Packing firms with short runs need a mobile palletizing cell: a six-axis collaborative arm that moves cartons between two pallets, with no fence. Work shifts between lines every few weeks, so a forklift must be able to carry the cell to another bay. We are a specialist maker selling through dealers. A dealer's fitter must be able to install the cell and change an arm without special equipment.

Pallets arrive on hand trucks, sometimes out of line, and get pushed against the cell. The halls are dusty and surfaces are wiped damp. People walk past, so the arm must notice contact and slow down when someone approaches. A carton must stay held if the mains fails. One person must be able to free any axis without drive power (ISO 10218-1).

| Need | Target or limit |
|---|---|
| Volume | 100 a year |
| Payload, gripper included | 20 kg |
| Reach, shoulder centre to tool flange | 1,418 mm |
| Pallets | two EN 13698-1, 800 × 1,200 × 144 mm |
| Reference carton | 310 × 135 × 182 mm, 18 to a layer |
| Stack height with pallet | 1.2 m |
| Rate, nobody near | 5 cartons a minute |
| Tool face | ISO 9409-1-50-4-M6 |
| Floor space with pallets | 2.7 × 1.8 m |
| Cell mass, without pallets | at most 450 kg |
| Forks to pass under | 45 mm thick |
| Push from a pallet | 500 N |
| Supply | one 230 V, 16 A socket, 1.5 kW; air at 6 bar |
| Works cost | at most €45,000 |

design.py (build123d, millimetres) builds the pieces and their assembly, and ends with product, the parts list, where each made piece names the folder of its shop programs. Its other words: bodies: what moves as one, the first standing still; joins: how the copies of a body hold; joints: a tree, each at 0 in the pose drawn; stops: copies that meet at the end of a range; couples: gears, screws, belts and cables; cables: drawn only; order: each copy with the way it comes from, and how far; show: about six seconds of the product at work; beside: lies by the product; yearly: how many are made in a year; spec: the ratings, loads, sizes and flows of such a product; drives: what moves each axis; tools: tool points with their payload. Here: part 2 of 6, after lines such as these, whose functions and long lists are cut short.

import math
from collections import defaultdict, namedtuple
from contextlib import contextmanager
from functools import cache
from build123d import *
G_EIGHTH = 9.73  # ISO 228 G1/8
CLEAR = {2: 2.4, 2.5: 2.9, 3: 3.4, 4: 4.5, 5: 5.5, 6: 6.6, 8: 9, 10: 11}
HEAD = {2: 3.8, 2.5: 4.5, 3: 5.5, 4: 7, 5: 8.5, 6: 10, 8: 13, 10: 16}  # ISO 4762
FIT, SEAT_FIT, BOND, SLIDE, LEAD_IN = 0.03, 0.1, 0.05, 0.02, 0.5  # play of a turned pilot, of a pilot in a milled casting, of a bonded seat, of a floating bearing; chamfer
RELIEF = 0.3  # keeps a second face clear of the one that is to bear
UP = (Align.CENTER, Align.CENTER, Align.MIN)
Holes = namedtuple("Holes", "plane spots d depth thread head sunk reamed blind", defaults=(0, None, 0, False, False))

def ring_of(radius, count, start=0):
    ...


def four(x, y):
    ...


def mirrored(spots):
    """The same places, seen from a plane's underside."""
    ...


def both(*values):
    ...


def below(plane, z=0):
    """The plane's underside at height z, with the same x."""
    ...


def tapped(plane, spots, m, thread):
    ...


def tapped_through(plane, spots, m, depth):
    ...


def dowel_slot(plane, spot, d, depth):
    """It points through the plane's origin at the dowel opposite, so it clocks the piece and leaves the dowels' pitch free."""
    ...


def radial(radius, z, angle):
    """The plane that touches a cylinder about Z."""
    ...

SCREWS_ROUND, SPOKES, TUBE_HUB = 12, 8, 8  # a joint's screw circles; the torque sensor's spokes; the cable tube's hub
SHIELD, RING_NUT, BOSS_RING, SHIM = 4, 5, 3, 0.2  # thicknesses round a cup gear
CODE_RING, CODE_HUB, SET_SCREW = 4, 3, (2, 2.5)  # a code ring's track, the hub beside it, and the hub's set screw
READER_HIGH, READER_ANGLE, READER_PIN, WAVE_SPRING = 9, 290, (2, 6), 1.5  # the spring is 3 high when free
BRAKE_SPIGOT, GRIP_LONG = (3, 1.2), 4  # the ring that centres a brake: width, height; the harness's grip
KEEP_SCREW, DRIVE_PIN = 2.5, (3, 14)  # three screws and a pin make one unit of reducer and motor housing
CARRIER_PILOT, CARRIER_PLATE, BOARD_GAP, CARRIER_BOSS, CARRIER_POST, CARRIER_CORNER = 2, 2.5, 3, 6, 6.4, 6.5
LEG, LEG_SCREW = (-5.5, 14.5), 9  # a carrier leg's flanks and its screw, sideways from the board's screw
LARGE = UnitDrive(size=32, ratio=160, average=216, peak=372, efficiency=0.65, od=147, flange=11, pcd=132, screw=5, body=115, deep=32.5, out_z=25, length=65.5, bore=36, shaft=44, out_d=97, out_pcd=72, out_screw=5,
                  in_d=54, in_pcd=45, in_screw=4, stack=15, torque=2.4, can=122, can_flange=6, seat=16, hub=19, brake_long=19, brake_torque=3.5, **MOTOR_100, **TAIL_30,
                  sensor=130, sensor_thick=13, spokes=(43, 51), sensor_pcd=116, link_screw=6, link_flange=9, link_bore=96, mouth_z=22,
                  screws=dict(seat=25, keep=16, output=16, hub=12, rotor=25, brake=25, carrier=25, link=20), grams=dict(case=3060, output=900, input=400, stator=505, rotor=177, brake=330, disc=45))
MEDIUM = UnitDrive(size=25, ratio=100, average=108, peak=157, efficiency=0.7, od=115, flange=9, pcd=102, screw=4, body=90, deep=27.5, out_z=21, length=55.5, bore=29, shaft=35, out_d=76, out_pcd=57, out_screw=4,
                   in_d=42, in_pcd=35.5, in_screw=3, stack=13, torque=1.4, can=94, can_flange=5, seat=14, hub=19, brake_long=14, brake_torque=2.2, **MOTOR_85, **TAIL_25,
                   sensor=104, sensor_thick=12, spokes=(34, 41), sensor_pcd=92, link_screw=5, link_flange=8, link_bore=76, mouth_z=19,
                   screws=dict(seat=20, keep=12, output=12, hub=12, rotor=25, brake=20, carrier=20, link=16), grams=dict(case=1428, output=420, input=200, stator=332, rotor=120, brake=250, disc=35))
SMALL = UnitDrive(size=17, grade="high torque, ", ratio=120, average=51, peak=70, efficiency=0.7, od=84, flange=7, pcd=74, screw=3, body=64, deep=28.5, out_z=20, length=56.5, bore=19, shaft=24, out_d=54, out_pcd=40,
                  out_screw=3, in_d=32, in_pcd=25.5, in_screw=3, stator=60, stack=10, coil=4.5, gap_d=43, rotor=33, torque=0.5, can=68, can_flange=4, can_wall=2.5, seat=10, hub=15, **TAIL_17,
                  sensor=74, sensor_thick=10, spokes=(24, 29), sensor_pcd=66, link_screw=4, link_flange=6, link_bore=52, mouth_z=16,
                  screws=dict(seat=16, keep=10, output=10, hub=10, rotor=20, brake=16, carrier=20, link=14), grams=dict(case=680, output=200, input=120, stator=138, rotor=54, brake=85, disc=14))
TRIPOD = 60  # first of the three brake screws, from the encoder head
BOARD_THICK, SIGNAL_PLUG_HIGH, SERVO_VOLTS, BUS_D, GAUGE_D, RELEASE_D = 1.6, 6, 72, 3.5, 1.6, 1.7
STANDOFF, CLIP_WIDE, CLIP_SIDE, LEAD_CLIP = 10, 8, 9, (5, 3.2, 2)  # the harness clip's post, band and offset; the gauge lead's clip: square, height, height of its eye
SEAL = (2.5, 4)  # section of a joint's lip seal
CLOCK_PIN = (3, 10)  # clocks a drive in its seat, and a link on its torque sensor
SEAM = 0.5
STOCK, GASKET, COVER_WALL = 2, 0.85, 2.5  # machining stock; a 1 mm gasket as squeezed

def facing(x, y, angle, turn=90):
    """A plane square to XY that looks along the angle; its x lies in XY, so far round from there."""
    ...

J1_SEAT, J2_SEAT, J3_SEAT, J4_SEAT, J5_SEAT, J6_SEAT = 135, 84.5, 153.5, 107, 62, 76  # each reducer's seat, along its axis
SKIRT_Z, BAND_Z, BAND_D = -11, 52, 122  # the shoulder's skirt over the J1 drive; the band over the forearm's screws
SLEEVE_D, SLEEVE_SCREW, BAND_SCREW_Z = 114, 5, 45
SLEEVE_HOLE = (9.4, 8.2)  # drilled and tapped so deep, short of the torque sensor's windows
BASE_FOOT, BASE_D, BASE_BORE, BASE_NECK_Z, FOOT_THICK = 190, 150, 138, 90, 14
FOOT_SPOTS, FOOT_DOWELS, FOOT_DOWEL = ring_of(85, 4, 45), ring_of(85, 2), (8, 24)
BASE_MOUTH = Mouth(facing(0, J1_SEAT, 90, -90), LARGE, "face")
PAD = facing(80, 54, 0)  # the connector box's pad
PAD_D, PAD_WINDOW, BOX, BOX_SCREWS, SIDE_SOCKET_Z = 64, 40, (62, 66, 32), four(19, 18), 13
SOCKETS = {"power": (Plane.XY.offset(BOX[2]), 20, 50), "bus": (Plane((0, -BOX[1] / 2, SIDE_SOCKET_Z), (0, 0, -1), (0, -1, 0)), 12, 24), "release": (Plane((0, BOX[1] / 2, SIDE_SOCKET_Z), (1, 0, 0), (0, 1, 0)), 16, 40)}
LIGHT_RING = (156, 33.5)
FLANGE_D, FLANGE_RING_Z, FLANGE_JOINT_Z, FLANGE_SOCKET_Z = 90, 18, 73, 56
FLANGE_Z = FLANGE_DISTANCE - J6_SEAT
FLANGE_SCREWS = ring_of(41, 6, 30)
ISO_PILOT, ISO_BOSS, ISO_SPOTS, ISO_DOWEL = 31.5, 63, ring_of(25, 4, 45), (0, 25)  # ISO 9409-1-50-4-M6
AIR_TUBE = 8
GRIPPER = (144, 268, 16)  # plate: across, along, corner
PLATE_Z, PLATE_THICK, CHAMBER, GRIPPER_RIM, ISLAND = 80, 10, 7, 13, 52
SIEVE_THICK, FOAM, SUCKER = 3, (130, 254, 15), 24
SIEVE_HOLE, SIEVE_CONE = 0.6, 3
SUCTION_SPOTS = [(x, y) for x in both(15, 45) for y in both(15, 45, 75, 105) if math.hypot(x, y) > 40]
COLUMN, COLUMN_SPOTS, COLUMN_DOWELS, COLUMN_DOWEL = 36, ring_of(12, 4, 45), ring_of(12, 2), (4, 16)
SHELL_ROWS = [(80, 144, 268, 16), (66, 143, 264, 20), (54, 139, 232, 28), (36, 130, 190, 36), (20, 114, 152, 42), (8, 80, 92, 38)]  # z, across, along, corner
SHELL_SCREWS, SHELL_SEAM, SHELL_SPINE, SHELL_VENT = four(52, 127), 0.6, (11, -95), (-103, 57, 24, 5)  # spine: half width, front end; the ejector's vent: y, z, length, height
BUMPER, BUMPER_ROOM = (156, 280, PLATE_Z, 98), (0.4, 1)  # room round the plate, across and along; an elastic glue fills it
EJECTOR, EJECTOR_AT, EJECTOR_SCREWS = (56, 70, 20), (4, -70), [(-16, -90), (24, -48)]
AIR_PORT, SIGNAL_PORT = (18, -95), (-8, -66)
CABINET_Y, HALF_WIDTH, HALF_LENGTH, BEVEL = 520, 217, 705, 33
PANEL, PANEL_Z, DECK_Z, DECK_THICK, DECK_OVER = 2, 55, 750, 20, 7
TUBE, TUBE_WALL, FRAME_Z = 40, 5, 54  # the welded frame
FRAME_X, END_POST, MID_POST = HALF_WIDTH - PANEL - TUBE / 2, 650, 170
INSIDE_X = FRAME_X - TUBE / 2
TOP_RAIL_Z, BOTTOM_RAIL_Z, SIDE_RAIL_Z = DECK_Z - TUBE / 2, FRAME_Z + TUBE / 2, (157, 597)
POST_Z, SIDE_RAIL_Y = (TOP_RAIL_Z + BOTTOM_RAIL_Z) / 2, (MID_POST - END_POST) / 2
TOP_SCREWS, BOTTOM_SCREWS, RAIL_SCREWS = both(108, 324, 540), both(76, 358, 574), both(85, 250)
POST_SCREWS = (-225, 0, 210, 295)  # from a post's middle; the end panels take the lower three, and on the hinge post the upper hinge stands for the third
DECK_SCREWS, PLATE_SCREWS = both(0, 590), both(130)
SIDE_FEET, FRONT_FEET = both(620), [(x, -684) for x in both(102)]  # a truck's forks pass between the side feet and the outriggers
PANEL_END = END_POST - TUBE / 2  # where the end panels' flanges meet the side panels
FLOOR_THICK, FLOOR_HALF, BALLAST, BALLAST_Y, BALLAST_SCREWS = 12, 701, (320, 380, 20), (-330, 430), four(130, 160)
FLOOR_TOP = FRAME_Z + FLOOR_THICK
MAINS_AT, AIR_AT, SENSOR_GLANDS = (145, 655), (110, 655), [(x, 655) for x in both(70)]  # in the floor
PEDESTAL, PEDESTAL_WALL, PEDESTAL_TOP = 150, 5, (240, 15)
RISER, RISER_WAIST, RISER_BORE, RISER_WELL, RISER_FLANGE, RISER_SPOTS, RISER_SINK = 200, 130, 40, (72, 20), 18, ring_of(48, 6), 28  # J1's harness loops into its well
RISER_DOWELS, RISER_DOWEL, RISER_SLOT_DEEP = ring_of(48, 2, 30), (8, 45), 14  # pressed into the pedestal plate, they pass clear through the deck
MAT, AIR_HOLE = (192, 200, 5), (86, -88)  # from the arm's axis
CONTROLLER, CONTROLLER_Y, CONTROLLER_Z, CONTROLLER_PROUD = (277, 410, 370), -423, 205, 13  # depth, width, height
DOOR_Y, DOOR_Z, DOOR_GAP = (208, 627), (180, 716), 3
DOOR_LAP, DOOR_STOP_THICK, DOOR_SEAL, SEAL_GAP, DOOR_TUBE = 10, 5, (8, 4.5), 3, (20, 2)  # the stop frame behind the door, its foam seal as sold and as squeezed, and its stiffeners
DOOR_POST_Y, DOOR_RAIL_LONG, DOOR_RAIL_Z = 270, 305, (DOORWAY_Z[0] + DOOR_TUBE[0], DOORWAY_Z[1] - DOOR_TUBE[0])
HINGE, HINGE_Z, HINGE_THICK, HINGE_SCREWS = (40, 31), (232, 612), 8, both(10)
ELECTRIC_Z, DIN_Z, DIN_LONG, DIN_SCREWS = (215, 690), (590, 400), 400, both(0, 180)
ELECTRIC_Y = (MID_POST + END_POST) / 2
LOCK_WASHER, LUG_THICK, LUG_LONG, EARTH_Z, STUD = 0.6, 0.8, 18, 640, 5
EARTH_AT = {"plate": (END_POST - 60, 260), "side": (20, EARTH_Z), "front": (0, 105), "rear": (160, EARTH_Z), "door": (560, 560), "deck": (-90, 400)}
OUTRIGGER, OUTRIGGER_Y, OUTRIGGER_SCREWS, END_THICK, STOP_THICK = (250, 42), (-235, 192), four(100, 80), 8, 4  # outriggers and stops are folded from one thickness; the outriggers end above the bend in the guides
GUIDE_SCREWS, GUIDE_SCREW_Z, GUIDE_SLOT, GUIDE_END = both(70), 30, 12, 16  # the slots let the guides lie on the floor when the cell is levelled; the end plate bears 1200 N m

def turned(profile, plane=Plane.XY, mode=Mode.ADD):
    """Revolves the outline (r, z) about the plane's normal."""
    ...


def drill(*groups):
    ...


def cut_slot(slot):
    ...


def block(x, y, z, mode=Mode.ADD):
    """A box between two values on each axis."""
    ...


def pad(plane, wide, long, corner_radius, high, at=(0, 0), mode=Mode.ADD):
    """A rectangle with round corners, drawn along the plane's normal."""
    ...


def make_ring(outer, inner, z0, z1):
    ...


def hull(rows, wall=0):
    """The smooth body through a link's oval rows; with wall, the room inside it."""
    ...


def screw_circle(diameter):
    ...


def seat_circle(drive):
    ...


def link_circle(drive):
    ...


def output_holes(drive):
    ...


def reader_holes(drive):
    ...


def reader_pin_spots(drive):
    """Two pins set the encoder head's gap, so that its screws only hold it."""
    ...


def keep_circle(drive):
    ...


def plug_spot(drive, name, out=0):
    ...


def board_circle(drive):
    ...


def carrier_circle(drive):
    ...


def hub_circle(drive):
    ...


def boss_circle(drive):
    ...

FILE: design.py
def make_rotor(drive):
    return make_ring(drive.gap_d - 1.2, drive.rotor, drive.stack_z - drive.stack - 2, drive.stack_z + 2)


def brake_pilot(drive):
    return drive.bearing[1] / 2 + BRAKE_SPIGOT[0]


def make_brake(drive):
    """Spring-applied brake: friction flange, armature and coil, with the slot that its disc runs in. The ring on its flange centres it in the motor housing, and holds the wave spring."""
    bore, slot, spigot, spring, top = drive.bearing[1] / 2 - 1.5, drive.brake_pcd / 2 - 2.5, brake_pilot(drive) - FIT / 2, drive.bearing[1] / 2 + 0.1, drive.back_z + BRAKE_SPIGOT[1]
    with BuildPart() as brake:
        turned([(bore, drive.back_z), (drive.brake / 2, drive.back_z), (drive.brake / 2, drive.brake_z), (bore, drive.brake_z), (bore, drive.back_z - 5), (slot, drive.back_z - 5), (slot, drive.back_z - 2), (bore, drive.back_z - 2)])
        turned([(spring, drive.back_z), (spigot, drive.back_z), (spigot, top - 0.3), (spigot - 0.3, top), (spring, top)])
        drill(Holes(Plane.XY.offset(drive.back_z), ring_of(drive.brake_pcd / 2, 3, TRIPOD), CLEAR[drive.brake_screw], drive.brake_long), reader_holes(drive),
              Holes(below(Plane.XY, drive.brake_z), reader_pin_spots(drive), READER_PIN[0], READER_PIN[1] / 2))
    return brake.part


def make_brake_disc(drive):
    hub, disc = drive.inner_ring / 2 - 0.3, drive.brake_pcd / 2 - 3
    with BuildPart() as rotor:
        turned([(0, drive.back_z + 1.5), (hub, drive.back_z + 1.5), (hub, drive.back_z - 2.1), (disc, drive.back_z - 2.1), (disc, drive.back_z - 4.9), (hub, drive.back_z - 4.9), (hub, drive.brake_z - 0.5), (0, drive.brake_z - 0.5)])
        with BuildSketch(Plane.XY.offset(drive.back_z + 2)):
            Circle((drive.tail + BOND) / 2)
            Rectangle(drive.tail + 1, drive.flats + BOND, mode=Mode.INTERSECT)
        extrude(amount=-drive.brake_long - 3, mode=Mode.SUBTRACT)
    return rotor.part


def make_wave_spring(drive):
    """Presses the floating tail bearing's outer ring toward the gear; its waves are drawn as their envelope"""
    return make_ring(drive.bearing[1] - 0.4, drive.bearing[1] - 3.2, 0, WAVE_SPRING)


def code_ring_z(output):
    """Code rings and head lie on the brake's back, which is their z = 0; this is where a ring's track ends and its hub begins."""
    return -(0.5 + CODE_RING) * (2 if output else 1)


def code_ring_bore(drive, output):
    return drive.tube[0] if output else drive.tail + SLIDE


def code_ring_hole(drive, output):
    """In the hub, whose surface is level with the set screw's end."""
    r = (drive.tube[0] - SLIDE if output else drive.flats) / 2 + SET_SCREW[1]
    return tapped_through(radial(r, code_ring_z(output) - CODE_HUB / 2, 90), [(0, 0)], SET_SCREW[0], r - code_ring_bore(drive, output) / 2 + 0.3)


def make_encoder_ring(drive, output):
    """Its track is unbroken: the set screw, which lets it come off again for the brake, sits in a hub beside it. The output ring is a cup, which reaches over the motor ring's hub."""
    z, bore, hole = code_ring_z(output), code_ring_bore(drive, output), code_ring_hole(drive, output)
    with BuildPart() as ring:
        add(make_ring(drive.tail + 9, bore, z, z + CODE_RING))
        add(make_ring(2 * hole.plane.origin.Y, bore, z - CODE_HUB, z))
        if output:
            add(make_ring(drive.flats + 2 * SET_SCREW[1] + 1, 0, z + CODE_RING - CODE_HUB, z + CODE_RING), mode=Mode.SUBTRACT)
        drill(hole)
    return ring.part


def make_encoder_head(drive):
    with BuildPart() as head:
        block((drive.tail / 2 + 4.8, drive.tail / 2 + 12), (-9, 9), (0, -READER_HIGH))
        drill(Holes(below(Plane.XY, -READER_HIGH), reader_holes(drive).spots, CLEAR[2], READER_HIGH, head=(4.2, READER_HIGH - 4)),
              Holes(Plane.XY, reader_pin_spots(drive), READER_PIN[0] + SLIDE, READER_PIN[1] / 2 + 1))
    return head.part


def motor_housing_profile(drive):
    """Outside and bore, each from the flange to the end wall."""
    stator, can, slim, seat = (drive.stator + BOND) / 2, (drive.can - SEAT_FIT) / 2, drive.stator / 2 + drive.can_wall, (drive.bearing[1] + SLIDE) / 2
    spigot = (drive.brake + 1 - FIT) / 2  # centres the board carrier
    recess, recess_z = brake_pilot(drive), drive.back_z + BRAKE_SPIGOT[1] + 0.2  # centres the brake
    if drive.cup:
        step, outside, bore = 0, [(can, 0), (can, LEAD_IN - drive.can_flange), (can - LEAD_IN, -drive.can_flange), (slim, -drive.can_flange)], []
    else:
        body, step, pilot = drive.body / 2, -drive.deep - 1, drive.seat_z - drive.seat
        waist = [(can, step - 1)] if can < body + 2 else [(can, pilot), (body + 2, pilot - 1.5), (body + 2, step - 1)]
        outside, bore = [(drive.od / 2, 0), (drive.od / 2, drive.seat_z), (can, drive.seat_z), *waist, (slim, step - 3)], [(body + LEAD_IN, 0), (body, -LEAD_IN), (body, step)]
    outside += [(slim, drive.foot_z + LEAD_IN), (slim - LEAD_IN, drive.foot_z), (spigot, drive.foot_z), (spigot, drive.back_z + 0.3), (spigot - 0.3, drive.back_z)]
    bore += [(stator + LEAD_IN, step), (stator, step - LEAD_IN), (stator, drive.stack_z - drive.stack), (stator - 1.5, drive.stack_z - drive.stack),
             (stator - 1.5, drive.wall_z), (seat + LEAD_IN, drive.wall_z), (seat, drive.wall_z - LEAD_IN), (seat, recess_z),
             (recess, recess_z), (recess, drive.back_z + 0.3), (recess + 0.3, drive.back_z)]
    return outside, bore


def motor_housing_holes(drive):
    back, rim, wall = below(Plane.XY, drive.back_z), below(Plane.XY, drive.foot_z), drive.wall_z - drive.foot_z
    if drive.cup:
        flange = [Holes(Plane.XY, screw_circle(drive.spline[2]), CLEAR[drive.gear_screw], drive.can_flange)]
    else:
        flange = [Holes(Plane.XY, seat_circle(drive), CLEAR[drive.screw], drive.can_flange), Holes(Plane.XY, [(drive.pcd / 2, 0)], DRIVE_PIN[0], drive.can_flange, reamed=True),
                  tapped_through(Plane.XY, keep_circle(drive), KEEP_SCREW, drive.can_flange)]
    return [*flange, tapped_through(back, mirrored(ring_of(drive.brake_pcd / 2, 3, READER_ANGLE + TRIPOD)), drive.brake_screw, wall + CARRIER_PILOT), tapped_through(rim, mirrored(carrier_circle(drive)), 3, wall),
            *(Holes(rim, mirrored([plug_spot(drive, lead)]), d, wall) for lead, d in (("motor", drive.lead_hole), ("winding", 3.5)))]


def make_motor_housing(drive):
    outside, bore = motor_housing_profile(drive)
    with BuildPart() as housing:
        turned(outside + bore[::-1])
        drill(*motor_housing_holes(drive))
    return housing.part


def rotor_shaft_profile(drive):
    spigot, hub, top, end, bore = (drive.bore - FIT) / 2, (drive.rotor - BOND) / 2, drive.input_z, drive.brake_z + code_ring_z(False) - CODE_HUB, drive.tube[0] / 2 + 0.75
    seat, shoulder = drive.bearing[0] / 2 + 0.005, drive.inner_ring / 2 - 0.4
    collar, face, nose = drive.stack_z + 4, top - RELIEF * drive.cup, []
    if drive.cup:  # the front bearing's seat and shoulder; the face stays clear of the wave generator
        front, ring = drive.front[0] / 2 + 0.005, drive.front[3] / 2 - 0.4
        nose = [(front - LEAD_IN, face), (front, face - LEAD_IN), (front, drive.front_z), (ring, drive.front_z), (ring, collar)]
    outside = [(spigot - LEAD_IN, top + 3), (spigot, top + 3 - LEAD_IN), (spigot, face), *nose, (hub + 1.5, collar), (hub + 1.5, collar - 2), (hub, collar - 2), (hub, top - drive.hub + LEAD_IN), (hub - LEAD_IN, top - drive.hub),
               (shoulder, top - drive.hub), (shoulder, drive.wall_z), (seat, drive.wall_z), (seat, drive.back_z + 2.2), (drive.tail / 2, drive.back_z + 1.6), (drive.tail / 2, end + 0.3), (drive.tail / 2 - 0.3, end)]
    return outside, [(bore, top + 3), (bore, end)]


def rotor_shaft_holes(drive):
    return [Holes(Plane.XY.offset(drive.input_z), ring_of(drive.in_pcd / 2, 6), CLEAR[drive.in_screw] - 0.2, drive.hub)]


def make_rotor_shaft(drive):
    outside, bore = rotor_shaft_profile(drive)
    with BuildPart() as shaft:
        turned(outside + bore[::-1])
        for side in (-1, 1):  # flats that drive the brake's disc and the code ring
            block((-drive.tail, drive.tail), (side * drive.flats / 2, side * drive.tail), (drive.back_z + 1.5, drive.floor_z), Mode.SUBTRACT)
        drill(*rotor_shaft_holes(drive))
    return shaft.part


def tube_socket(drive, low):
    """The bore that the cable tube is bonded in, up to a lip that holds the bush."""
    top, bore, lip = drive.hub_z, (drive.tube[0] + BOND) / 2, drive.tube[0] / 2 - drive.tube[1] + 0.5
    return [(lip + 0.3, top), (lip, top - 0.3), (lip, top - 1.5), (bore, top - 1.5), (bore, low + LEAD_IN), (bore + LEAD_IN, low)]


def tube_hub_profile(drive):
    """Centres the torque sensor on a unit's output, and carries the cable tube. It is screwed to the sensor, which therefore lifts off again over the seat's screws.
    It hangs clear of the floor of the output's recess, so the sensor bears on the output's face alone; the output code ring is set while it lies on a feeler there."""
    r, top, low = (drive.pilot - FIT) / 2, drive.hub_z, drive.hub_z - TUBE_HUB
    return [(r - LEAD_IN, top), (r, top - LEAD_IN), (r, low + LEAD_IN), (r - LEAD_IN, low)], tube_socket(drive, low)


def tube_hub_holes(drive):
    return [tapped_through(Plane.XY.offset(drive.hub_z), hub_circle(drive), 2.5, TUBE_HUB)]


def make_cable_bush(drive):
    """Keeps the harness off the hub's edge as the joint turns."""
    r = drive.tube[0] / 2 - drive.tube[1]
    with BuildPart() as bush:
        turned([(r, -1.4), (r + 0.48, -1.4), (r + 0.48, 0), (r + 3, 0), (r + 3, 2), (r, 2)])
        fillet(bush.edges().group_by(Axis.Z)[-1], 1.2)
    return bush.part


def cable_tube_ends(drive):
    return drive.tube_z, drive.hub_z - 1.5


def make_cable_tube(drive):
    return make_ring(drive.tube[0] - SLIDE, drive.tube[0] - 2 * drive.tube[1], *cable_tube_ends(drive))


def grip_seat(drive):
    return drive.tube_bearing[1] / 2 - 1.2


def carrier_profile(drive):
    """Stands over the brake on the motor housing's spigot, with its feet at z = 0. It holds the cable tube's bearing beside the encoder, the harness's grip, and the board, whose heat and earth it leads to the housing."""
    r, pilot, boss, seat, lip = drive.board / 2 - 0.5, (drive.brake + 1) / 2, drive.board_hole / 2 - 0.5, drive.tube_bearing[1] / 2 - 0.005, grip_seat(drive)
    floor, board, shoulder, end = (z - drive.foot_z for z in (drive.floor_z, drive.board_z, drive.tube_z, drive.grip_z))
    mouth = shoulder + drive.tube_bearing[2] + 0.3  # the output code ring's hub turns above it
    return ([(r - LEAD_IN, 0), (r, -LEAD_IN), (r, board), (boss, board), (boss, end + LEAD_IN), (boss - LEAD_IN, end)],
            [(pilot + 0.3, 0), (pilot, -0.3), (pilot, floor), (seat + 0.3, floor), (seat + 0.3, mouth), (seat, mouth - 0.3), (seat, shoulder), (lip, shoulder), (lip, end + LEAD_IN), (lip + LEAD_IN, end)])


def carrier_outline(drive):
    """Its plate and three legs, with room between them for the plugs under the board."""
    plate = drive.brake / 2 - 1
    with BuildSketch() as outline:
        Circle(plate)
        with PolarLocations(0, 3):
            with Locations((0, LEG[0])):
                Rectangle(drive.board / 2 + 4, LEG[1] - LEG[0], align=(Align.MIN, Align.MIN))
        fillet([v for v in outline.vertices() if abs(math.hypot(v.X, v.Y) - plate) < 0.01], CARRIER_CORNER)
    return outline.sketch


def carrier_screw_z(drive):
    return drive.wall_z - drive.screws["carrier"]


def carrier_holes(drive):
    seat = below(Plane.XY, drive.board_z - drive.foot_z)
    return [Holes(seat, mirrored(carrier_circle(drive)), CLEAR[3], drive.foot_z - drive.board_z, head=(6, carrier_screw_z(drive) - drive.board_z)), tapped(seat, board_circle(drive), 3, 6)]


def make_carrier(drive):
    (outside, bore), outline, board = carrier_profile(drive), carrier_outline(drive), drive.board_z - drive.foot_z
    with BuildPart() as carrier:
        turned(outside + bore[::-1])
        extrude(outline, outside[-1][1], dir=(0, 0, 1), mode=Mode.INTERSECT)
        add(make_ring(drive.board, drive.board_hole - 1, board, board + BOARD_GAP), mode=Mode.SUBTRACT)
        with Locations(*((x, y, board) for x, y in board_circle(drive))):
            Cylinder(CARRIER_POST / 2, BOARD_GAP, align=UP)
        drill(*carrier_holes(drive))
    return carrier.part


def make_thermal_pad(drive):
    """Fills the gap between the half bridges and the carrier's plate."""
    with BuildPart() as gap_pad:
        add(make_ring(drive.brake - 3, drive.brake - 22, 0, BOARD_GAP))
        block((-drive.brake, 0), both(11), (0, BOARD_GAP), Mode.INTERSECT)
    return gap_pad.part


def make_harness_grip(drive):
    """Slit rubber bush; the carrier's boss squeezes it on the harness, so that the joint's twist ends here."""
    r, bore = grip_seat(drive) + 0.15, drive.bundle / 2
    with BuildPart() as grip:
        turned([(bore + 0.5, -1.5), (r + 1, -1.5), (r + 1, 0), (r, 0), (r, GRIP_LONG - 0.5), (r - 0.5, GRIP_LONG), (bore + 0.5, GRIP_LONG), (bore, GRIP_LONG - 0.5), (bore, -1)])
    return grip.part


def make_harness_clip(drive):
    """P-clip about its screw; the harness runs through it along X."""
    r = drive.bundle / 2 + 1
    eye = Plane((-CLIP_WIDE / 2, -CLIP_SIDE, r), (0, 1, 0), (1, 0, 0))
    with BuildPart() as clip:
        block(both(CLIP_WIDE / 2), (-CLIP_SIDE, CLIP_WIDE / 2), (0, 2))
        turned([(0, 0), (r, 0), (r, CLIP_WIDE), (0, CLIP_WIDE)], eye)
        drill(Holes(eye.offset(CLIP_WIDE), [(0, 0)], drive.bundle, CLIP_WIDE), Holes(Plane.XY.offset(2), [(0, 0)], CLEAR[3], 2))
    return clip.part


def lead_clip_x(drive):
    return 3 - drive.spokes[0] if drive.cup else -hub_circle(drive)[0][0]


def make_lead_clip():
    """Holds the gauge's lead on the sensor, so that nothing pulls on the foil."""
    size, high, eye = LEAD_CLIP
    with BuildPart() as clip:
        pad(Plane.XY, size, size, 1, high)
        drill(Holes(Plane((size / 2, 0, eye), (0, 1, 0), (1, 0, 0)), [(0, 0)], GAUGE_D, size))
    return clip.part


def sensor_profile(drive):
    """On a cup gear the sensor's hub reaches down through the output bearing and its ring nut to the flexspline."""
    r, low = (drive.sensor - SEAT_FIT) / 2, drive.out_z
    outside, bore = [(r - LEAD_IN, drive.rim_z), (r, drive.rim_z - LEAD_IN), (r, low + 1), (drive.spokes[0], low + 1)], [(drive.spokes[1], drive.rim_z), (drive.spokes[1], drive.rim_z - 1)]
    if not drive.cup:
        pilot = drive.pilot / 2
        return outside + [(drive.spokes[0], low)], bore + [(pilot - 7, drive.rim_z - 1), (pilot - 7, drive.hub_z), (pilot, drive.hub_z), (pilot, low + LEAD_IN), (pilot + LEAD_IN, low)]
    seat, shoulder, step, face = (drive.roller[0] - FIT) / 2, drive.roller_z + drive.roller[2], drive.roller_z - RING_NUT, drive.boss_z + SHIM
    boss, pilot, pocket = drive.boss[0] / 2, (drive.boss[1] - FIT) / 2, drive.spokes[0] - 6
    outside += [(drive.spokes[0], shoulder), (seat, shoulder), (seat, step + LEAD_IN), (seat - LEAD_IN, step), (boss, step), (boss, face), (pilot, face), (pilot, face - 2.5), (pilot - LEAD_IN, face - 3)]
    return outside, bore + [(pocket, drive.rim_z - 1), (pocket, drive.hub_z), *tube_socket(drive, face - 3)]


def sensor_holes(drive):
    rim, deep = Plane.XY.offset(drive.rim_z), drive.sensor_thick - 1
    if drive.cup:
        hub = [tapped(below(Plane.XY, drive.boss_z + SHIM), boss_circle(drive), drive.gear_screw, 12)]
    else:
        hub = [Holes(rim.offset(-1), output_holes(drive).spots, CLEAR[drive.out_screw], deep, head=(HEAD[drive.out_screw] + 0.5, drive.out_screw)),
               Holes(rim.offset(-1), hub_circle(drive), CLEAR[2.5], drive.rim_z - 1 - drive.hub_z)]
    return [*hub, tapped_through(rim, link_circle(drive), drive.link_screw, deep), Holes(rim, [(drive.sensor_pcd / 2, 0)], CLOCK_PIN[0], deep, reamed=True)]


def sleeve_planes(diameter):
    """The radial screws that hold the forearm on its torque sensor; the one that is left out clocks it."""
    return [radial(diameter / 2, MEDIUM.rim_z - 5.5, 360 * k / SCREWS_ROUND) for k in range(1, SCREWS_ROUND)]


def sensor_radial_holes(drive):
    return [Holes(plane, [(0, 0)], SLEEVE_SCREW, *SLEEVE_HOLE) for plane in sleeve_planes(drive.sensor)] if drive is MEDIUM else []


def sensor_window(drive):
    """Middle radius, width and half angle of the curved slot between two spokes."""
    middle, wide = sum(drive.spokes) / 2, drive.spokes[1] - drive.spokes[0] - 1
    return middle, wide, 180 / SPOKES - math.degrees((wide + drive.size / 4) / 2 / middle)


def make_torque_sensor(drive):
    outside, bore = sensor_profile(drive)
    middle, wide, half = sensor_window(drive)
    with BuildPart() as sensor:
        turned(outside + bore[::-1])
        with BuildSketch():
            for k in range(SPOKES):
                SlotArc(Edge.make_circle(middle, start_angle=360 * k / SPOKES - half, end_angle=360 * k / SPOKES + half), wide)
        extrude(amount=drive.rim_z, mode=Mode.SUBTRACT)
        drill(*sensor_holes(drive), *sensor_radial_holes(drive))
    return sensor.part


def make_gauge_foil(drive):
    return make_ring(2 * drive.spokes[1] - 3, 2 * drive.spokes[0] + 1, drive.rim_z - 1, drive.rim_z - 0.7)


def make_driver_board(drive):
    with BuildPart() as board:
        with BuildSketch():
            Circle(drive.board / 2)
            Circle(drive.board_hole / 2, mode=Mode.SUBTRACT)
            with Locations(*board_circle(drive)):
                Circle(1.6, mode=Mode.SUBTRACT)
        extrude(amount=BOARD_THICK)
    return board.part


def make_joint_seal(drive):
    """Rubber ring, bonded on its spigot, with a lip that runs in the bore round it."""
    inner, outer = drive.od / 2 + 0.5 - SEAL[0] + BOND / 2, drive.od / 2 + 0.5
    with BuildPart() as seal:
        turned([(inner, 0), (outer - 1, 0), (outer, SEAL[1] - 1), (outer, SEAL[1] - 0.5), (outer - 1, SEAL[1]), (inner, SEAL[1])])
    return seal.part


# ================================================================ the links: sand castings
def mouth_steps(mouth):
    """A mouth's finished bores from its end inward: the end's z, and (radius, z to which it runs)."""
    drive = mouth.drive
    if mouth.kind in ("seat", "face"):
        pilot = [(drive.can / 2, drive.seat_z - drive.seat)]
        return (drive.mouth_z, [(drive.od / 2 + 0.5, drive.seat_z), *pilot]) if mouth.kind == "seat" else (drive.seat_z, pilot)
    pilot = [(drive.sensor / 2, drive.rim_z), (drive.link_bore / 2, drive.flange_z)]
    if mouth.kind == "skirt":
        return SKIRT_Z, [(drive.od / 2 + 0.5, drive.mouth_z), (drive.sensor / 2 + 0.5, drive.rim_z - 5), *pilot]
    if mouth.kind == "sleeve":
        return drive.spigot_z, [(drive.sensor / 2, drive.rim_z), (drive.sensor / 2 - 5, BAND_Z)]
    return drive.spigot_z, [(drive.sensor / 2 + 0.5, drive.rim_z - 5), *pilot]


def mouth_spigots(mouth):
    """Its turned outside: (radius, z to which it runs)."""
    spigot = [(mouth.drive.od / 2 + 0.5 - SEAL[0], mouth.drive.mouth_z + SEAM)]
    return {"flange": spigot, "sleeve": spigot + [(SLEEVE_D / 2, BAND_Z)]}.get(mouth.kind, [])


def inward(mouth):
    return -1 if mouth.kind in ("seat", "face") else 1


def back_face(mouth):
    """Radius and height of the machined room for the heads of a link's screws."""
    return mouth.drive.sensor_pcd / 2 + HEAD[mouth.drive.link_screw] / 2 + 0.7, 8


def link_holes(drive, plane):
    face = below(plane, drive.rim_z)
    return [Holes(face, link_circle(drive), CLEAR[drive.link_screw], drive.link_flange), Holes(face, [(drive.sensor_pcd / 2, 0)], CLOCK_PIN[0] + 0.1, drive.link_flange)]


def mouth_holes(mouth):
    drive = mouth.drive
    if mouth.kind in ("seat", "face"):
        seat = mouth.plane.offset(drive.seat_z)
        return [tapped(seat, seat_circle(drive), drive.screw, drive.screws["seat"] - drive.flange + drive.seat_z + 2), Holes(seat, [(drive.pcd / 2, 0)], CLOCK_PIN[0] + 0.1, CLOCK_PIN[1] - 3, blind=True)]
    if mouth.kind == "sleeve":
        return [Holes(Plane(mouth.plane.location * plane.location), [(0, 0)], CLEAR[SLEEVE_SCREW], 6, sunk=2.24 * SLEEVE_SCREW + 0.2) for plane in sleeve_planes(SLEEVE_D)] + \
               [tapped_through(Plane(mouth.plane.location * radial(SLEEVE_D / 2, BAND_SCREW_Z, a).location), [(0, 0)], 3, 11) for a in (45, 135, 225, 315)]
    return link_holes(drive, mouth.plane)


def cover_holes(cover):
    return tapped(cover.plane, cover.spots, cover.screw, 2 * cover.screw)


def zero_marks(link):
    return [Holes(plane, [(0, 0)], 1.5, 1.4, sunk=4, blind=True) for plane in link.marks]


def lugs(cover, z0, z1, mode):
    """A boss round each cover screw, drawn out into the wall."""
    with BuildSketch(cover.plane.offset(z0)) as outline:
        for spot in cover.spots:
            out = Vector(spot[0] / 2, spot[1]).normalized()
            with Locations(Location(Vector(spot) + out * 15, math.degrees(math.atan2(out.Y, out.X)))):
                SlotCenterToCenter(30, 2 * cover.screw + 3)
    extrude(outline.sketch, z1 - z0, dir=cover.plane.z_dir, mode=mode)


def cored_bore(mouth, print_length):
    """The mouth as it is cast, with its core print."""
    (end, steps), way = mouth_steps(mouth), inward(mouth)
    outer, inner, last = steps[0][0] - STOCK, steps[-1][0] - STOCK, steps[-1][1]
    narrow = steps[0][1] if mouth.kind in ("seat", "face", "skirt") else mouth.drive.rim_z
    waist = [] if len(steps) == 1 else [(outer, narrow - way * (STOCK + 2)), (inner, narrow - way * STOCK)]
    if mouth.kind == "skirt":
        pilot = mouth.drive.sensor / 2 - STOCK
        waist = [(outer, narrow - STOCK - 2), (pilot, narrow - STOCK), (pilot, mouth.drive.rim_z - STOCK - 2), (inner, mouth.drive.rim_z - STOCK)]
    return [(0, end - way * (print_length + 2)), (outer, end - way * print_length), *waist, (inner, last + way * STOCK), (0, last + way * STOCK)]


def link_core(link, print_length=5):
    """The room in a link: the inner hull, less the rings that carry the joints and the cover's lugs."""
    with BuildPart() as core:
        add(hull(link.rows, link.wall))
        for mouth in link.mouths:
            (end, steps), way = mouth_steps(mouth), inward(mouth)
            last, wall = steps[-1][1] + way * (STOCK - 0.5), mouth.drive.ring_r
            turned([(0, end - 10 * way), (wall, end - 10 * way), (wall, last + 2 * way), (steps[-1][0] - STOCK - 1, last), (0, last)], mouth.plane, Mode.SUBTRACT)
            turned(cored_bore(mouth, print_length), mouth.plane)
        for cover in link.covers:
            lugs(cover, -3 * cover.screw - 1, STOCK + 1, Mode.SUBTRACT)
    return core.part


def machine_mouth(mouth):
    (end, steps), way = mouth_steps(mouth), inward(mouth)
    far, r = mouth.drive.od / 2 + 14, steps[0][0]
    bore = [(r + LEAD_IN, end), (r, end + way * LEAD_IN)]
    for (r, z), (next_r, _) in zip(steps, steps[1:]):
        bore += [(r, z), (next_r, z)] if r - next_r < 1 else [(r, z), (next_r + LEAD_IN, z), (next_r, z + way * LEAD_IN)]
    beyond = steps[-1][1] + way * (STOCK + 1)
    outside = [(far, end)]
    for r, z in mouth_spigots(mouth):
        outside = [(far, z), (r, z), (r, outside[0][1]), *outside[1:]]
    turned([(0, end - 5 * way), (far, end - 5 * way), *outside, *bore, (steps[-1][0], beyond), (0, beyond)], mouth.plane, Mode.SUBTRACT)
    if mouth.kind in ("flange", "skirt"):
        r, high = back_face(mouth)
        turned([(0, mouth.drive.flange_z), (r, mouth.drive.flange_z), (r, mouth.drive.flange_z + high), (0, mouth.drive.flange_z + high)], mouth.plane, Mode.SUBTRACT)
    drill(*mouth_holes(mouth))


def over(cover, z=0):
    """All that lies beyond a cover's joint face."""
    return cover.plane.offset(z) * Pos(-150, -120) * Solid.make_box(300, 240, 150)


def make_link(link):
    with BuildPart() as casting:
        add(hull(link.rows))
        add([over(cover) for cover in link.covers], mode=Mode.SUBTRACT)
        add(link_core(link), mode=Mode.SUBTRACT)
        for mouth in link.mouths:
            machine_mouth(mouth)
        drill(*map(cover_holes, link.covers), *zero_marks(link))
    return casting.part


def make_cover(link, cover):
    with BuildPart() as room:
        add(hull(link.rows, COVER_WALL))
        add(over(cover, -2), mode=Mode.INTERSECT)
        lugs(cover, -3, 100, Mode.SUBTRACT)
    with BuildPart() as shell:
        add(hull(link.rows))
        add(over(cover, GASKET), mode=Mode.INTERSECT)
        add(room.part, mode=Mode.SUBTRACT)
        drill(Holes(cover.plane.offset(100), cover.spots, CLEAR[cover.screw], 101, head=(HEAD[cover.screw] + 0.8, 100 - cover.screw)))
    return shell.part


def slice_of(link, plane, wall):
    """The link's section on a plane, in the plane's coordinates."""
    faces = hull(link.rows, wall).intersect(plane * Face.make_rect(300, 240)).faces()
    return plane.to_local_coords(faces.sort_by_distance(plane.origin)[0])


def make_gasket(link, cover):
    with BuildPart() as opening:
        extrude(slice_of(link, cover.plane, link.wall), 3, both=True)
        lugs(cover._replace(plane=Plane.XY), -4, 4, Mode.SUBTRACT)
    with BuildPart() as gasket:
        extrude(slice_of(link, cover.plane, 0.3), 1, dir=(0, 0, 1))
        add(opening.part, mode=Mode.SUBTRACT)
        drill(Holes(Plane.XY.offset(1), cover.spots, CLEAR[cover.screw], 1))
    return gasket.part


# ---------------------------------------------------------------- base
BASE_AXIS = facing(0, 0, 90, -90)
BASE_TOP, BASE_NECK = J1_SEAT - LARGE.can_flange, LARGE.od + 1 - 2 * SEAL[0]
BASE_OUTSIDE = [(BASE_FOOT / 2, FOOT_THICK + 1), (BASE_D / 2 + 3, FOOT_THICK + 3), (BASE_D / 2, FOOT_THICK + 8), (BASE_D / 2, BASE_TOP + STOCK)]
BASE_ROOM = [(BASE_BORE / 2, BASE_NECK_Z - 6), (LARGE.can / 2 + 3, BASE_NECK_Z + 4), (LARGE.can / 2 + 3, BASE_TOP - LARGE.seat - 7), (LARGE.can / 2 - STOCK, BASE_TOP - LARGE.seat)]
FOOT_HOLES = Holes(BASE_AXIS.offset(FOOT_THICK + 4), FOOT_SPOTS, CLEAR[8], FOOT_THICK + 4, head=(15, 4))
FOOT_DOWEL_HOLES = Holes(below(BASE_AXIS), FOOT_DOWELS[:1], FOOT_DOWEL[0], FOOT_THICK + 4, reamed=True)
FOOT_SLOT = dowel_slot(below(BASE_AXIS), FOOT_DOWELS[1], FOOT_DOWEL[0], FOOT_DOWEL_HOLES.depth)
PAD_HOLES = tapped(PAD, BOX_SCREWS, 4, 9.5)
LAMP_HOLE = Holes(facing(BASE_NECK / 2, BASE_NECK_Z + 9, 0), [(0, 0)], 4, 10)


def make_base():
    with BuildPart() as base:
        turned([(0, 0), (BASE_FOOT / 2, 0), *BASE_OUTSIDE[:-1], (BASE_D / 2, BASE_NECK_Z), (BASE_NECK / 2, BASE_NECK_Z), (BASE_NECK / 2, BASE_TOP), (0, BASE_TOP)], BASE_AXIS)
        turned([(0, 0), (PAD_D / 2, 0), (PAD_D / 2, -30), (0, -30)], PAD)
        turned([(0, -1), (BASE_BORE / 2, -1), *BASE_ROOM, (0, BASE_ROOM[-1][1])], BASE_AXIS, Mode.SUBTRACT)
        turned([(0, 1), (PAD_WINDOW / 2, 1), (PAD_WINDOW / 2, -30), (0, -30)], PAD, Mode.SUBTRACT)
        machine_mouth(BASE_MOUTH)
        drill(FOOT_HOLES, FOOT_DOWEL_HOLES, PAD_HOLES, LAMP_HOLE)
        cut_slot(FOOT_SLOT)
    return base.part


BOX_POCKET = (24, 46, 5, BOX[2] - 8)
BOX_HOLES = [Holes(Plane.XY.offset(BOX[2]), BOX_SCREWS, CLEAR[4], BOX[2], head=(8, 4.5)),
             *(tapped_through(face, [(0, 0)], m, BOX[2] - BOX_POCKET[3] if kind == "power" else (BOX[1] - BOX_POCKET[1]) / 2 + 1) for kind, (face, m, _) in SOCKETS.items())]


def make_connector_box():
    with BuildPart() as box:
        pad(Plane.XY, BOX[0], BOX[1], 6, BOX[2])
        pad(Plane.XY, *BOX_POCKET, mode=Mode.SUBTRACT)
        drill(*BOX_HOLES)
    return box.part

def make_light_ring():
    bore, r, high = BASE_NECK / 2 + 0.15, LIGHT_RING[0] / 2, LIGHT_RING[1]
    with BuildPart() as ring:
        turned([(bore, 0), (BASE_D / 2, 0), (r, 8), (r, high), (bore, high), (bore, 17), (bore + 3, 14), (bore + 3, 6), (bore, 3)])
    return ring.part


def make_band_half():
    """Covers the forearm's radial screws."""
    with BuildPart() as band:
        turned([(SLEEVE_D / 2 + 0.1, MEDIUM.mouth_z + 1), (BAND_D / 2 + 0.5, MEDIUM.mouth_z + 1), (BAND_D / 2 - 0.5, BAND_Z - 0.2), (SLEEVE_D / 2 + 0.1, BAND_Z - 0.2)])
        block((-BAND_D, BAND_D), (-BAND_D, 0.15), (0, BAND_Z), Mode.SUBTRACT)
        drill(*(Holes(radial(BAND_D / 2 - 0.6, BAND_SCREW_Z, a), [(0, 0)], CLEAR[3], 6, sunk=6.72) for a in (45, 135)))
    return band.part


# ---------------------------------------------------------------- tool flange
RING_WEB = (SMALL.flange, SMALL.flange + 2)
RING_PROFILE = ([(FLANGE_D / 2, FLANGE_RING_Z), (FLANGE_D / 2 + 1.8, -SMALL.can_flange + 0.2)],
                [(SMALL.od / 2 + 0.5, FLANGE_RING_Z), (SMALL.od / 2 + 0.5, RING_WEB[1]), (SMALL.body / 2 + 0.5, RING_WEB[1]), (SMALL.body / 2 + 0.5, RING_WEB[0]),
                 (SMALL.od / 2 + 0.1, RING_WEB[0]), (SMALL.od / 2 + 0.1, -SMALL.can_flange + 0.2)])
RING_HOLES = [Holes(Plane.XY.offset(RING_WEB[1]), spots, d, 2) for spots, d in ((seat_circle(SMALL), CLEAR[3]), (keep_circle(SMALL), HEAD[KEEP_SCREW] + 1))]
NECK = SMALL.od / 2 + 0.5 - SEAL[0]
FLANGE_BORE = 37
FLANGE_HOUSING_PROFILE = ([(FLANGE_D / 2, FLANGE_JOINT_Z), (FLANGE_D / 2, FLANGE_RING_Z + SEAM), (NECK, FLANGE_RING_Z + SEAM), (NECK, FLANGE_RING_Z - 5)],
                          [(FLANGE_BORE + LEAD_IN, FLANGE_JOINT_Z), (FLANGE_BORE, FLANGE_JOINT_Z - LEAD_IN), (FLANGE_BORE, SMALL.flange_z), (SMALL.link_bore / 2, SMALL.flange_z), (SMALL.link_bore / 2, SMALL.rim_z),
                           (SMALL.sensor / 2, SMALL.rim_z), (SMALL.sensor / 2, FLANGE_RING_Z - 5 + LEAD_IN), (SMALL.sensor / 2 + LEAD_IN, FLANGE_RING_Z - 5)])
FLANGE_HOUSING_HOLES = [*link_holes(SMALL, Plane.XY), tapped(Plane.XY.offset(FLANGE_JOINT_Z), FLANGE_SCREWS, 4, 10),
                        *(Holes(radial(FLANGE_D / 2, FLANGE_SOCKET_Z, a), [(0, 0)], 12, 10, 10, head=(18, 1)) for a in (0, 180)),
                        Holes(radial(FLANGE_D / 2, FLANGE_RING_Z + 12, -60), [(0, 0)], 1.5, 1.4, sunk=4, blind=True)]  # the last is J6's zero mark
TOOL_FLANGE_PROFILE = ([(ISO_BOSS / 2, FLANGE_Z), (ISO_BOSS / 2, FLANGE_Z - 3), (FLANGE_D / 2 - 1, FLANGE_Z - 3), (FLANGE_D / 2, FLANGE_Z - 4), (FLANGE_D / 2, FLANGE_JOINT_Z),
                        (FLANGE_BORE - FIT / 2, FLANGE_JOINT_Z), (FLANGE_BORE - FIT / 2, FLANGE_JOINT_Z - 2.5), (FLANGE_BORE - LEAD_IN, FLANGE_JOINT_Z - 3)],
                       [(ISO_PILOT / 2 + LEAD_IN, FLANGE_Z), (ISO_PILOT / 2, FLANGE_Z - LEAD_IN), (ISO_PILOT / 2, FLANGE_Z - 6), (4, FLANGE_Z - 6), (4, FLANGE_JOINT_Z - 3)])
TOOL_FLANGE_HOLES = [Holes(Plane.XY.offset(FLANGE_Z - 3), FLANGE_SCREWS, CLEAR[4], 8), tapped(Plane.XY.offset(FLANGE_Z), ISO_SPOTS, 6, 9), Holes(Plane.XY.offset(FLANGE_Z), [ISO_DOWEL], 6, 14, reamed=True)]


def make_turned(profile, holes):
    """A turned piece from its outside and its bore, each from the top down."""
    with BuildPart() as piece:
        turned(profile[0] + profile[1][::-1])
        drill(*holes)
    return piece.part


def make_hole_plug():
    with BuildPart() as plug:
        turned([(0, 1), (6, 1), (6, 0), (4.5, 0), (4.5, -4), (3.5, -6), (0, -6)])
    return plug.part


def make_strap(strap):
    """Hook-and-loop strap, with an eye for the air tube."""
    ends = [(z, slice_of(strap.link, strap.plane.offset(z), 0).bounding_box()) for z in both(strap.wide / 2)]
    with BuildPart() as band:
        for grow, mode in ((2.2, Mode.ADD), (0.2, Mode.SUBTRACT)):
            for z, box in ends:
                with BuildSketch(Plane.XY.offset(z)):
                    with Locations((box.center().X, 0)):
                        Ellipse(box.size.X / 2 + grow, box.size.Y / 2 + grow)
            loft(mode=mode)
            if mode == Mode.ADD:
                with Locations(Pos(*strap.eye) * Rot(strap.slant, 0, 0)):
                    Cylinder(AIR_TUBE / 2 + 2.5, 8)
                    Cylinder(AIR_TUBE / 2 + 0.8, 9, mode=Mode.SUBTRACT)
    return band.part


# ================================================================ gripper
ADAPTER_PROFILE = ([(COLUMN / 2 - LEAD_IN, PLATE_Z), (COLUMN / 2, PLATE_Z - LEAD_IN), (COLUMN / 2, 8), (ISO_BOSS / 2, 8), (ISO_BOSS / 2, 0), ((ISO_PILOT - FIT) / 2, 0), ((ISO_PILOT - FIT) / 2, -3.5), (ISO_PILOT / 2 - LEAD_IN, -4)],
                   [(7, PLATE_Z), (7, -4)])
ADAPTER_HOLES = [Holes(below(Plane.XY), ISO_SPOTS, CLEAR[6], 8), tapped(Plane.XY.offset(PLATE_Z), COLUMN_SPOTS, 5, 12), Holes(Plane.XY.offset(PLATE_Z), COLUMN_DOWELS[:1], COLUMN_DOWEL[0], 9, reamed=True, blind=True)]
PILOT_SLOT = dowel_slot(below(Plane.XY), mirrored([ISO_DOWEL])[0], 6, 9)  # the pilot centres the adapter, and the tool flange's dowel only clocks it
COLUMN_SLOT = dowel_slot(Plane.XY.offset(PLATE_Z), COLUMN_DOWELS[1], COLUMN_DOWEL[0], 8)
PLATE_BOTTOM = PLATE_Z + PLATE_THICK
PLATE_HOLES = [Holes(Plane.XY.offset(PLATE_BOTTOM), COLUMN_SPOTS, CLEAR[5], PLATE_THICK, head=(10, 4)), Holes(Plane.XY.offset(PLATE_BOTTOM - CHAMBER), [EJECTOR_AT], 10, PLATE_THICK - CHAMBER),
               tapped_through(Plane.XY.offset(PLATE_BOTTOM), SHELL_SCREWS + EJECTOR_SCREWS, 4, PLATE_THICK), Holes(Plane.XY.offset(PLATE_BOTTOM), COLUMN_DOWELS, COLUMN_DOWEL[0], PLATE_THICK, reamed=True)]
EJECTOR_BOSS = 12


def make_gripper_adapter():
    with BuildPart() as adapter:
        add(make_turned(ADAPTER_PROFILE, ADAPTER_HOLES))
        cut_slot(PILOT_SLOT)
        cut_slot(COLUMN_SLOT)
    return adapter.part


def chamber_outline():
    with BuildSketch() as chamber:
        RectangleRounded(GRIPPER[0] - 2 * GRIPPER_RIM, GRIPPER[1] - 2 * GRIPPER_RIM, 8)
        Circle(ISLAND / 2, mode=Mode.SUBTRACT)
        with Locations(*EJECTOR_SCREWS):
            Circle(EJECTOR_BOSS / 2, mode=Mode.SUBTRACT)
    return chamber.sketch


def make_gripper_plate():
    outline = Pos(0, 0, PLATE_BOTTOM) * chamber_outline()
    with BuildPart() as plate:
        pad(Plane.XY.offset(PLATE_Z), *GRIPPER, PLATE_THICK)
        extrude(outline, -CHAMBER, mode=Mode.SUBTRACT)
        drill(*PLATE_HOLES)
    return plate.part


THROTTLES = Holes(below(Plane.XY), SUCTION_SPOTS, SIEVE_HOLE, SIEVE_THICK, sunk=SIEVE_CONE)


def make_sieve():
    with BuildPart() as sieve:
        pad(Plane.XY, *GRIPPER, SIEVE_THICK)
        drill(THROTTLES, Holes(Plane.XY.offset(SIEVE_THICK), [(0, 0)], COLUMN + 2, SIEVE_THICK))
    return sieve.part


def make_foam_pad():
    # drawn at its free thickness; the vacuum squeezes it by a quarter
    with BuildPart() as foam:
        pad(Plane.XY, FOAM[0], FOAM[1], 10, FOAM[2])
        drill(Holes(Plane.XY.offset(FOAM[2]), SUCTION_SPOTS, SUCKER, FOAM[2]), Holes(Plane.XY.offset(FOAM[2]), [(0, 0)], COLUMN + 2, FOAM[2]))
    return foam.part


def shell_body(wall):
    with BuildPart() as body:
        for z, across, along, radius in SHELL_ROWS:
            with BuildSketch(Plane.XY.offset(z + wall)):
                RectangleRounded(across - 2 * wall, along - 2 * wall, radius - wall)
        loft()
    return body.part


def make_gripper_shell():
    outside, inside, under_skin = shell_body(0), shell_body(2), shell_body(SHELL_SEAM)
    with BuildPart() as seams:  # down its middle, and beside the spine in front
        block(both(SHELL_SEAM / 2), both(GRIPPER[1]), (0, PLATE_Z))
        for x in both(SHELL_SPINE[0]):
            block((x - SHELL_SEAM, x + SHELL_SEAM), (SHELL_SPINE[1], 0), (0, PLATE_Z))
        add(under_skin, mode=Mode.SUBTRACT)
    with BuildPart() as room:
        add(inside)
        for x, y in SHELL_SCREWS:
            pad(Plane.XY, 12, 20, 5, PLATE_Z + 5, (x, y + math.copysign(4, y)), Mode.SUBTRACT)
    with BuildPart() as shell:
        add(outside)
        add([room.part, seams.part], mode=Mode.SUBTRACT)
        pad(Plane.YZ.offset(-GRIPPER[0] / 2), *SHELL_VENT[2:], 2, 16, SHELL_VENT[:2], Mode.SUBTRACT)
        top = below(Plane.XY)
        drill(Holes(top, [(0, 0)], ISO_BOSS + 3, 20), Holes(top, [(AIR_PORT[0], -AIR_PORT[1]), (SIGNAL_PORT[0], -SIGNAL_PORT[1])], 19, PLATE_Z - 10),
              Holes(top, SHELL_SCREWS, CLEAR[4], PLATE_Z + 1, head=(7.8, PLATE_Z - 5)))
    return shell.part


def make_bumper():
    with BuildPart() as bumper:
        pad(Plane.XY.offset(BUMPER[2]), BUMPER[0], BUMPER[1], GRIPPER[2] + 6, BUMPER[3] - BUMPER[2])
        fillet(bumper.edges().filter_by(Plane.XY), 3)
        pad(Plane.XY, GRIPPER[0] + BUMPER_ROOM[0], GRIPPER[1] + BUMPER_ROOM[1], GRIPPER[2], BUMPER[3], mode=Mode.SUBTRACT)
    return bumper.part


EJECTOR_TOP = below(Plane.XY, PLATE_Z - EJECTOR[2])
EJECTOR_PORTS = [tapped_through(EJECTOR_TOP, [(AIR_PORT[0], -AIR_PORT[1])], G_EIGHTH, 8), tapped_through(EJECTOR_TOP, [(SIGNAL_PORT[0], -SIGNAL_PORT[1])], 12, 8)]


def make_ejector():
    with BuildPart() as ejector:
        pad(Plane.XY.offset(PLATE_Z), EJECTOR[0], EJECTOR[1], 4, -EJECTOR[2], EJECTOR_AT)
        drill(*EJECTOR_PORTS, Holes(Plane.XY.offset(PLATE_Z), [EJECTOR_AT], 10, 8, head=(15.2, 1.5)), Holes(Plane.XY.offset(PLATE_Z), EJECTOR_SCREWS, CLEAR[4], EJECTOR[2]))
    return ejector.part


def make_angle_plug():
    """An M12 socket with its angled plug: screwed in along -z, its cable leaves along -x."""
    with BuildPart() as plug:
        turned([(0, -6), (6, -6), (6, 0), (7, 0), (7, 8), (5, 10), (5, 24), (0, 24)])
        turned([(0, 0), (4, 0), (3, 12), (0, 12)], Plane((0, 0, 19), (0, 1, 0), (-1, 0, 0)))
    return plug.part


# ================================================================ cabinet: the welded frame
def side(x):
    """The upright plane at x that looks away from the middle; its y is up."""
    way = math.copysign(1, x)
    return Plane((x, 0, 0), (0, way, 0), (way, 0, 0))


def front(y):
    """The upright plane at y that looks to the front; its x is x and its y is up."""
    return Plane((0, y, 0), (1, 0, 0), (0, -1, 0))


def along_rail(plane, places, m):
    return tapped_through(plane, [(y, 0) for y in places], m, TUBE_WALL)


def along_post(plane, places):
    return tapped_through(plane, [(0, z) for z in places], 5, TUBE_WALL)


Tube = namedtuple("Tube", "axis length holes size wall", defaults=(TUBE, TUBE_WALL))
PEDESTAL_LONG = DECK_Z - PEDESTAL_TOP[1] - FLOOR_TOP
FRAME_EARTH = tapped_through(Plane((0, PEDESTAL / 2, EARTH_Z - FLOOR_TOP - PEDESTAL_LONG / 2), (-1, 0, 0), (0, 1, 0)), [(0, 0)], 5, PEDESTAL_WALL)
POST_HOLES = [along_post(side(TUBE / 2), POST_SCREWS), along_post(side(-TUBE / 2), PLATE_SCREWS)]
TUBES = {"Top rail": Tube("Y", 2 * END_POST + TUBE, [along_rail(side(TUBE / 2), [*TOP_SCREWS, *both(END_POST)], 5), along_rail(Plane((0, 0, TUBE / 2), (0, 1, 0), (0, 0, 1)), DECK_SCREWS, 5)]),
         "Bottom rail": Tube("Y", 2 * END_POST + TUBE, [along_rail(side(TUBE / 2), [*BOTTOM_SCREWS, *both(END_POST)], 5), along_rail(Plane((0, 0, -TUBE / 2), (0, 1, 0), (0, 0, -1)), SIDE_FEET, 10)]),
         "Side rail": Tube("Y", MID_POST + END_POST - TUBE, [along_rail(side(TUBE / 2), RAIL_SCREWS, 5)]),
         "Cross rail": Tube("X", 2 * INSIDE_X, [Holes(below(Plane.XY, -TUBE / 2), [(0, 0)], 5, TUBE_WALL)]),
         "Post": Tube("Z", TOP_RAIL_Z - BOTTOM_RAIL_Z - TUBE, POST_HOLES),
         "Hinge post": Tube("Z", TOP_RAIL_Z - BOTTOM_RAIL_Z - TUBE, [along_post(side(TUBE / 2), [*POST_SCREWS[:2], *(z + s - POST_Z for z in HINGE_Z for s in HINGE_SCREWS)])]),
         "Door post": Tube("Z", DOOR_RAIL_Z[1] - DOOR_RAIL_Z[0] + DOOR_TUBE[0], [], *DOOR_TUBE),
         "Door rail": Tube("Y", DOOR_RAIL_LONG, [], *DOOR_TUBE),
         "Pedestal": Tube("Z", PEDESTAL_LONG, [Holes(side(PEDESTAL / 2), [(0, 0)], 5, PEDESTAL_WALL), FRAME_EARTH], PEDESTAL, PEDESTAL_WALL)}


def make_tube(tube):
    with BuildPart() as member:
        with BuildSketch({"X": Plane.YZ, "Y": Plane.ZX, "Z": Plane.XY}[tube.axis]):
            RectangleRounded(tube.size, tube.size, 1.5 * tube.wall)
            RectangleRounded(tube.size - 2 * tube.wall, tube.size - 2 * tube.wall, tube.wall / 2, mode=Mode.SUBTRACT)
        extrude(amount=tube.length / 2, both=True)
        drill(*tube.holes)
    return member.part


# A flat piece on XY: its outline's corners, their radius, its thickness, the holes that the laser cuts and those that are drilled
Plate = namedtuple("Plate", "corners radius thick cut drilled", defaults=((), ()))


def between(x, y):
    return [(x[0], y[0]), (x[1], y[0]), (x[1], y[1]), (x[0], y[1])]


def through(thick, spots, d, **more):
    return Holes(Plane.XY.offset(thick), spots, d, thick, **more)


def threaded(thick, spots, m):
    return through(thick, spots, m, thread=thick)


def shifted(spots, places):
    return [(x, y + place) for place in places for x, y in spots]


def make_plate(plate):
    with BuildPart() as sheet:
        with BuildSketch() as outline:
            Polygon(*plate.corners, align=None)
            fillet(outline.vertices(), plate.radius)
        extrude(amount=plate.thick, dir=(0, 0, 1))
        drill(*plate.cut, *plate.drilled)
    return sheet.part


SIDE_SPOTS = [(y, TOP_RAIL_Z) for y in TOP_SCREWS] + [(y, BOTTOM_RAIL_Z) for y in BOTTOM_SCREWS] + [(SIDE_RAIL_Y + y, z) for y in RAIL_SCREWS for z in SIDE_RAIL_Z] + [(MID_POST, POST_Z + z) for z in POST_SCREWS]
SIDE_END, BAY_Y, BAY_Z = PANEL_END - 0.5, CONTROLLER_Y + CONTROLLER[1] / 2 + 2, (CONTROLLER_Z - 2, CONTROLLER_Z + CONTROLLER[2] + 2)
OPENING_Y, OPENING_Z = DOOR_Y[0] - DOOR_GAP, (DOOR_Z[0] - DOOR_GAP, DOOR_Z[1] + DOOR_GAP)
HINGE_HEIGHTS = [z + s for z in HINGE_Z for s in HINGE_SCREWS]
DECK_X, DECK_Y = HALF_WIDTH + DECK_OVER, HALF_LENGTH + DECK_OVER
DECK_SPOTS = [(x, y) for x in both(FRAME_X) for y in DECK_SCREWS]
ELECTRIC_SPOTS = [(y, POST_Z + z) for y in (MID_POST, END_POST) for z in PLATE_SCREWS]
DIN_SPOTS = [(ELECTRIC_Y + y, z) for y in DIN_SCREWS for z in DIN_Z]
DECK_EARTH = tapped(below(Plane.XY).shift_origin((*EARTH_AT["deck"], 0)), [(0, 0)], 5, 11)
END_SPOTS = [(y, GUIDE_SCREW_Z) for y in GUIDE_SCREWS]
PLATES = {
    "Floor plate": Plate(four(INSIDE_X, FLOOR_HALF), 5, FLOOR_THICK, drilled=[threaded(FLOOR_THICK, shifted(BALLAST_SCREWS, BALLAST_Y) + shifted(OUTRIGGER_SCREWS, OUTRIGGER_Y), 8), threaded(FLOOR_THICK, FRONT_FEET, 10),
                                                                              threaded(FLOOR_THICK, [MAINS_AT, AIR_AT, *SENSOR_GLANDS], 16)]),
    "Ballast": Plate(four(BALLAST[0] / 2, BALLAST[1] / 2), 10, BALLAST[2], drilled=[through(BALLAST[2], BALLAST_SCREWS, CLEAR[8])]),
    "Pedestal plate": Plate(four(INSIDE_X, PEDESTAL_TOP[0] / 2), 5, PEDESTAL_TOP[1], drilled=[threaded(PEDESTAL_TOP[1], RISER_SPOTS, 10), through(PEDESTAL_TOP[1], [AIR_HOLE], 11),
                                                                                             through(PEDESTAL_TOP[1], RISER_DOWELS, RISER_DOWEL[0], reamed=True)]),
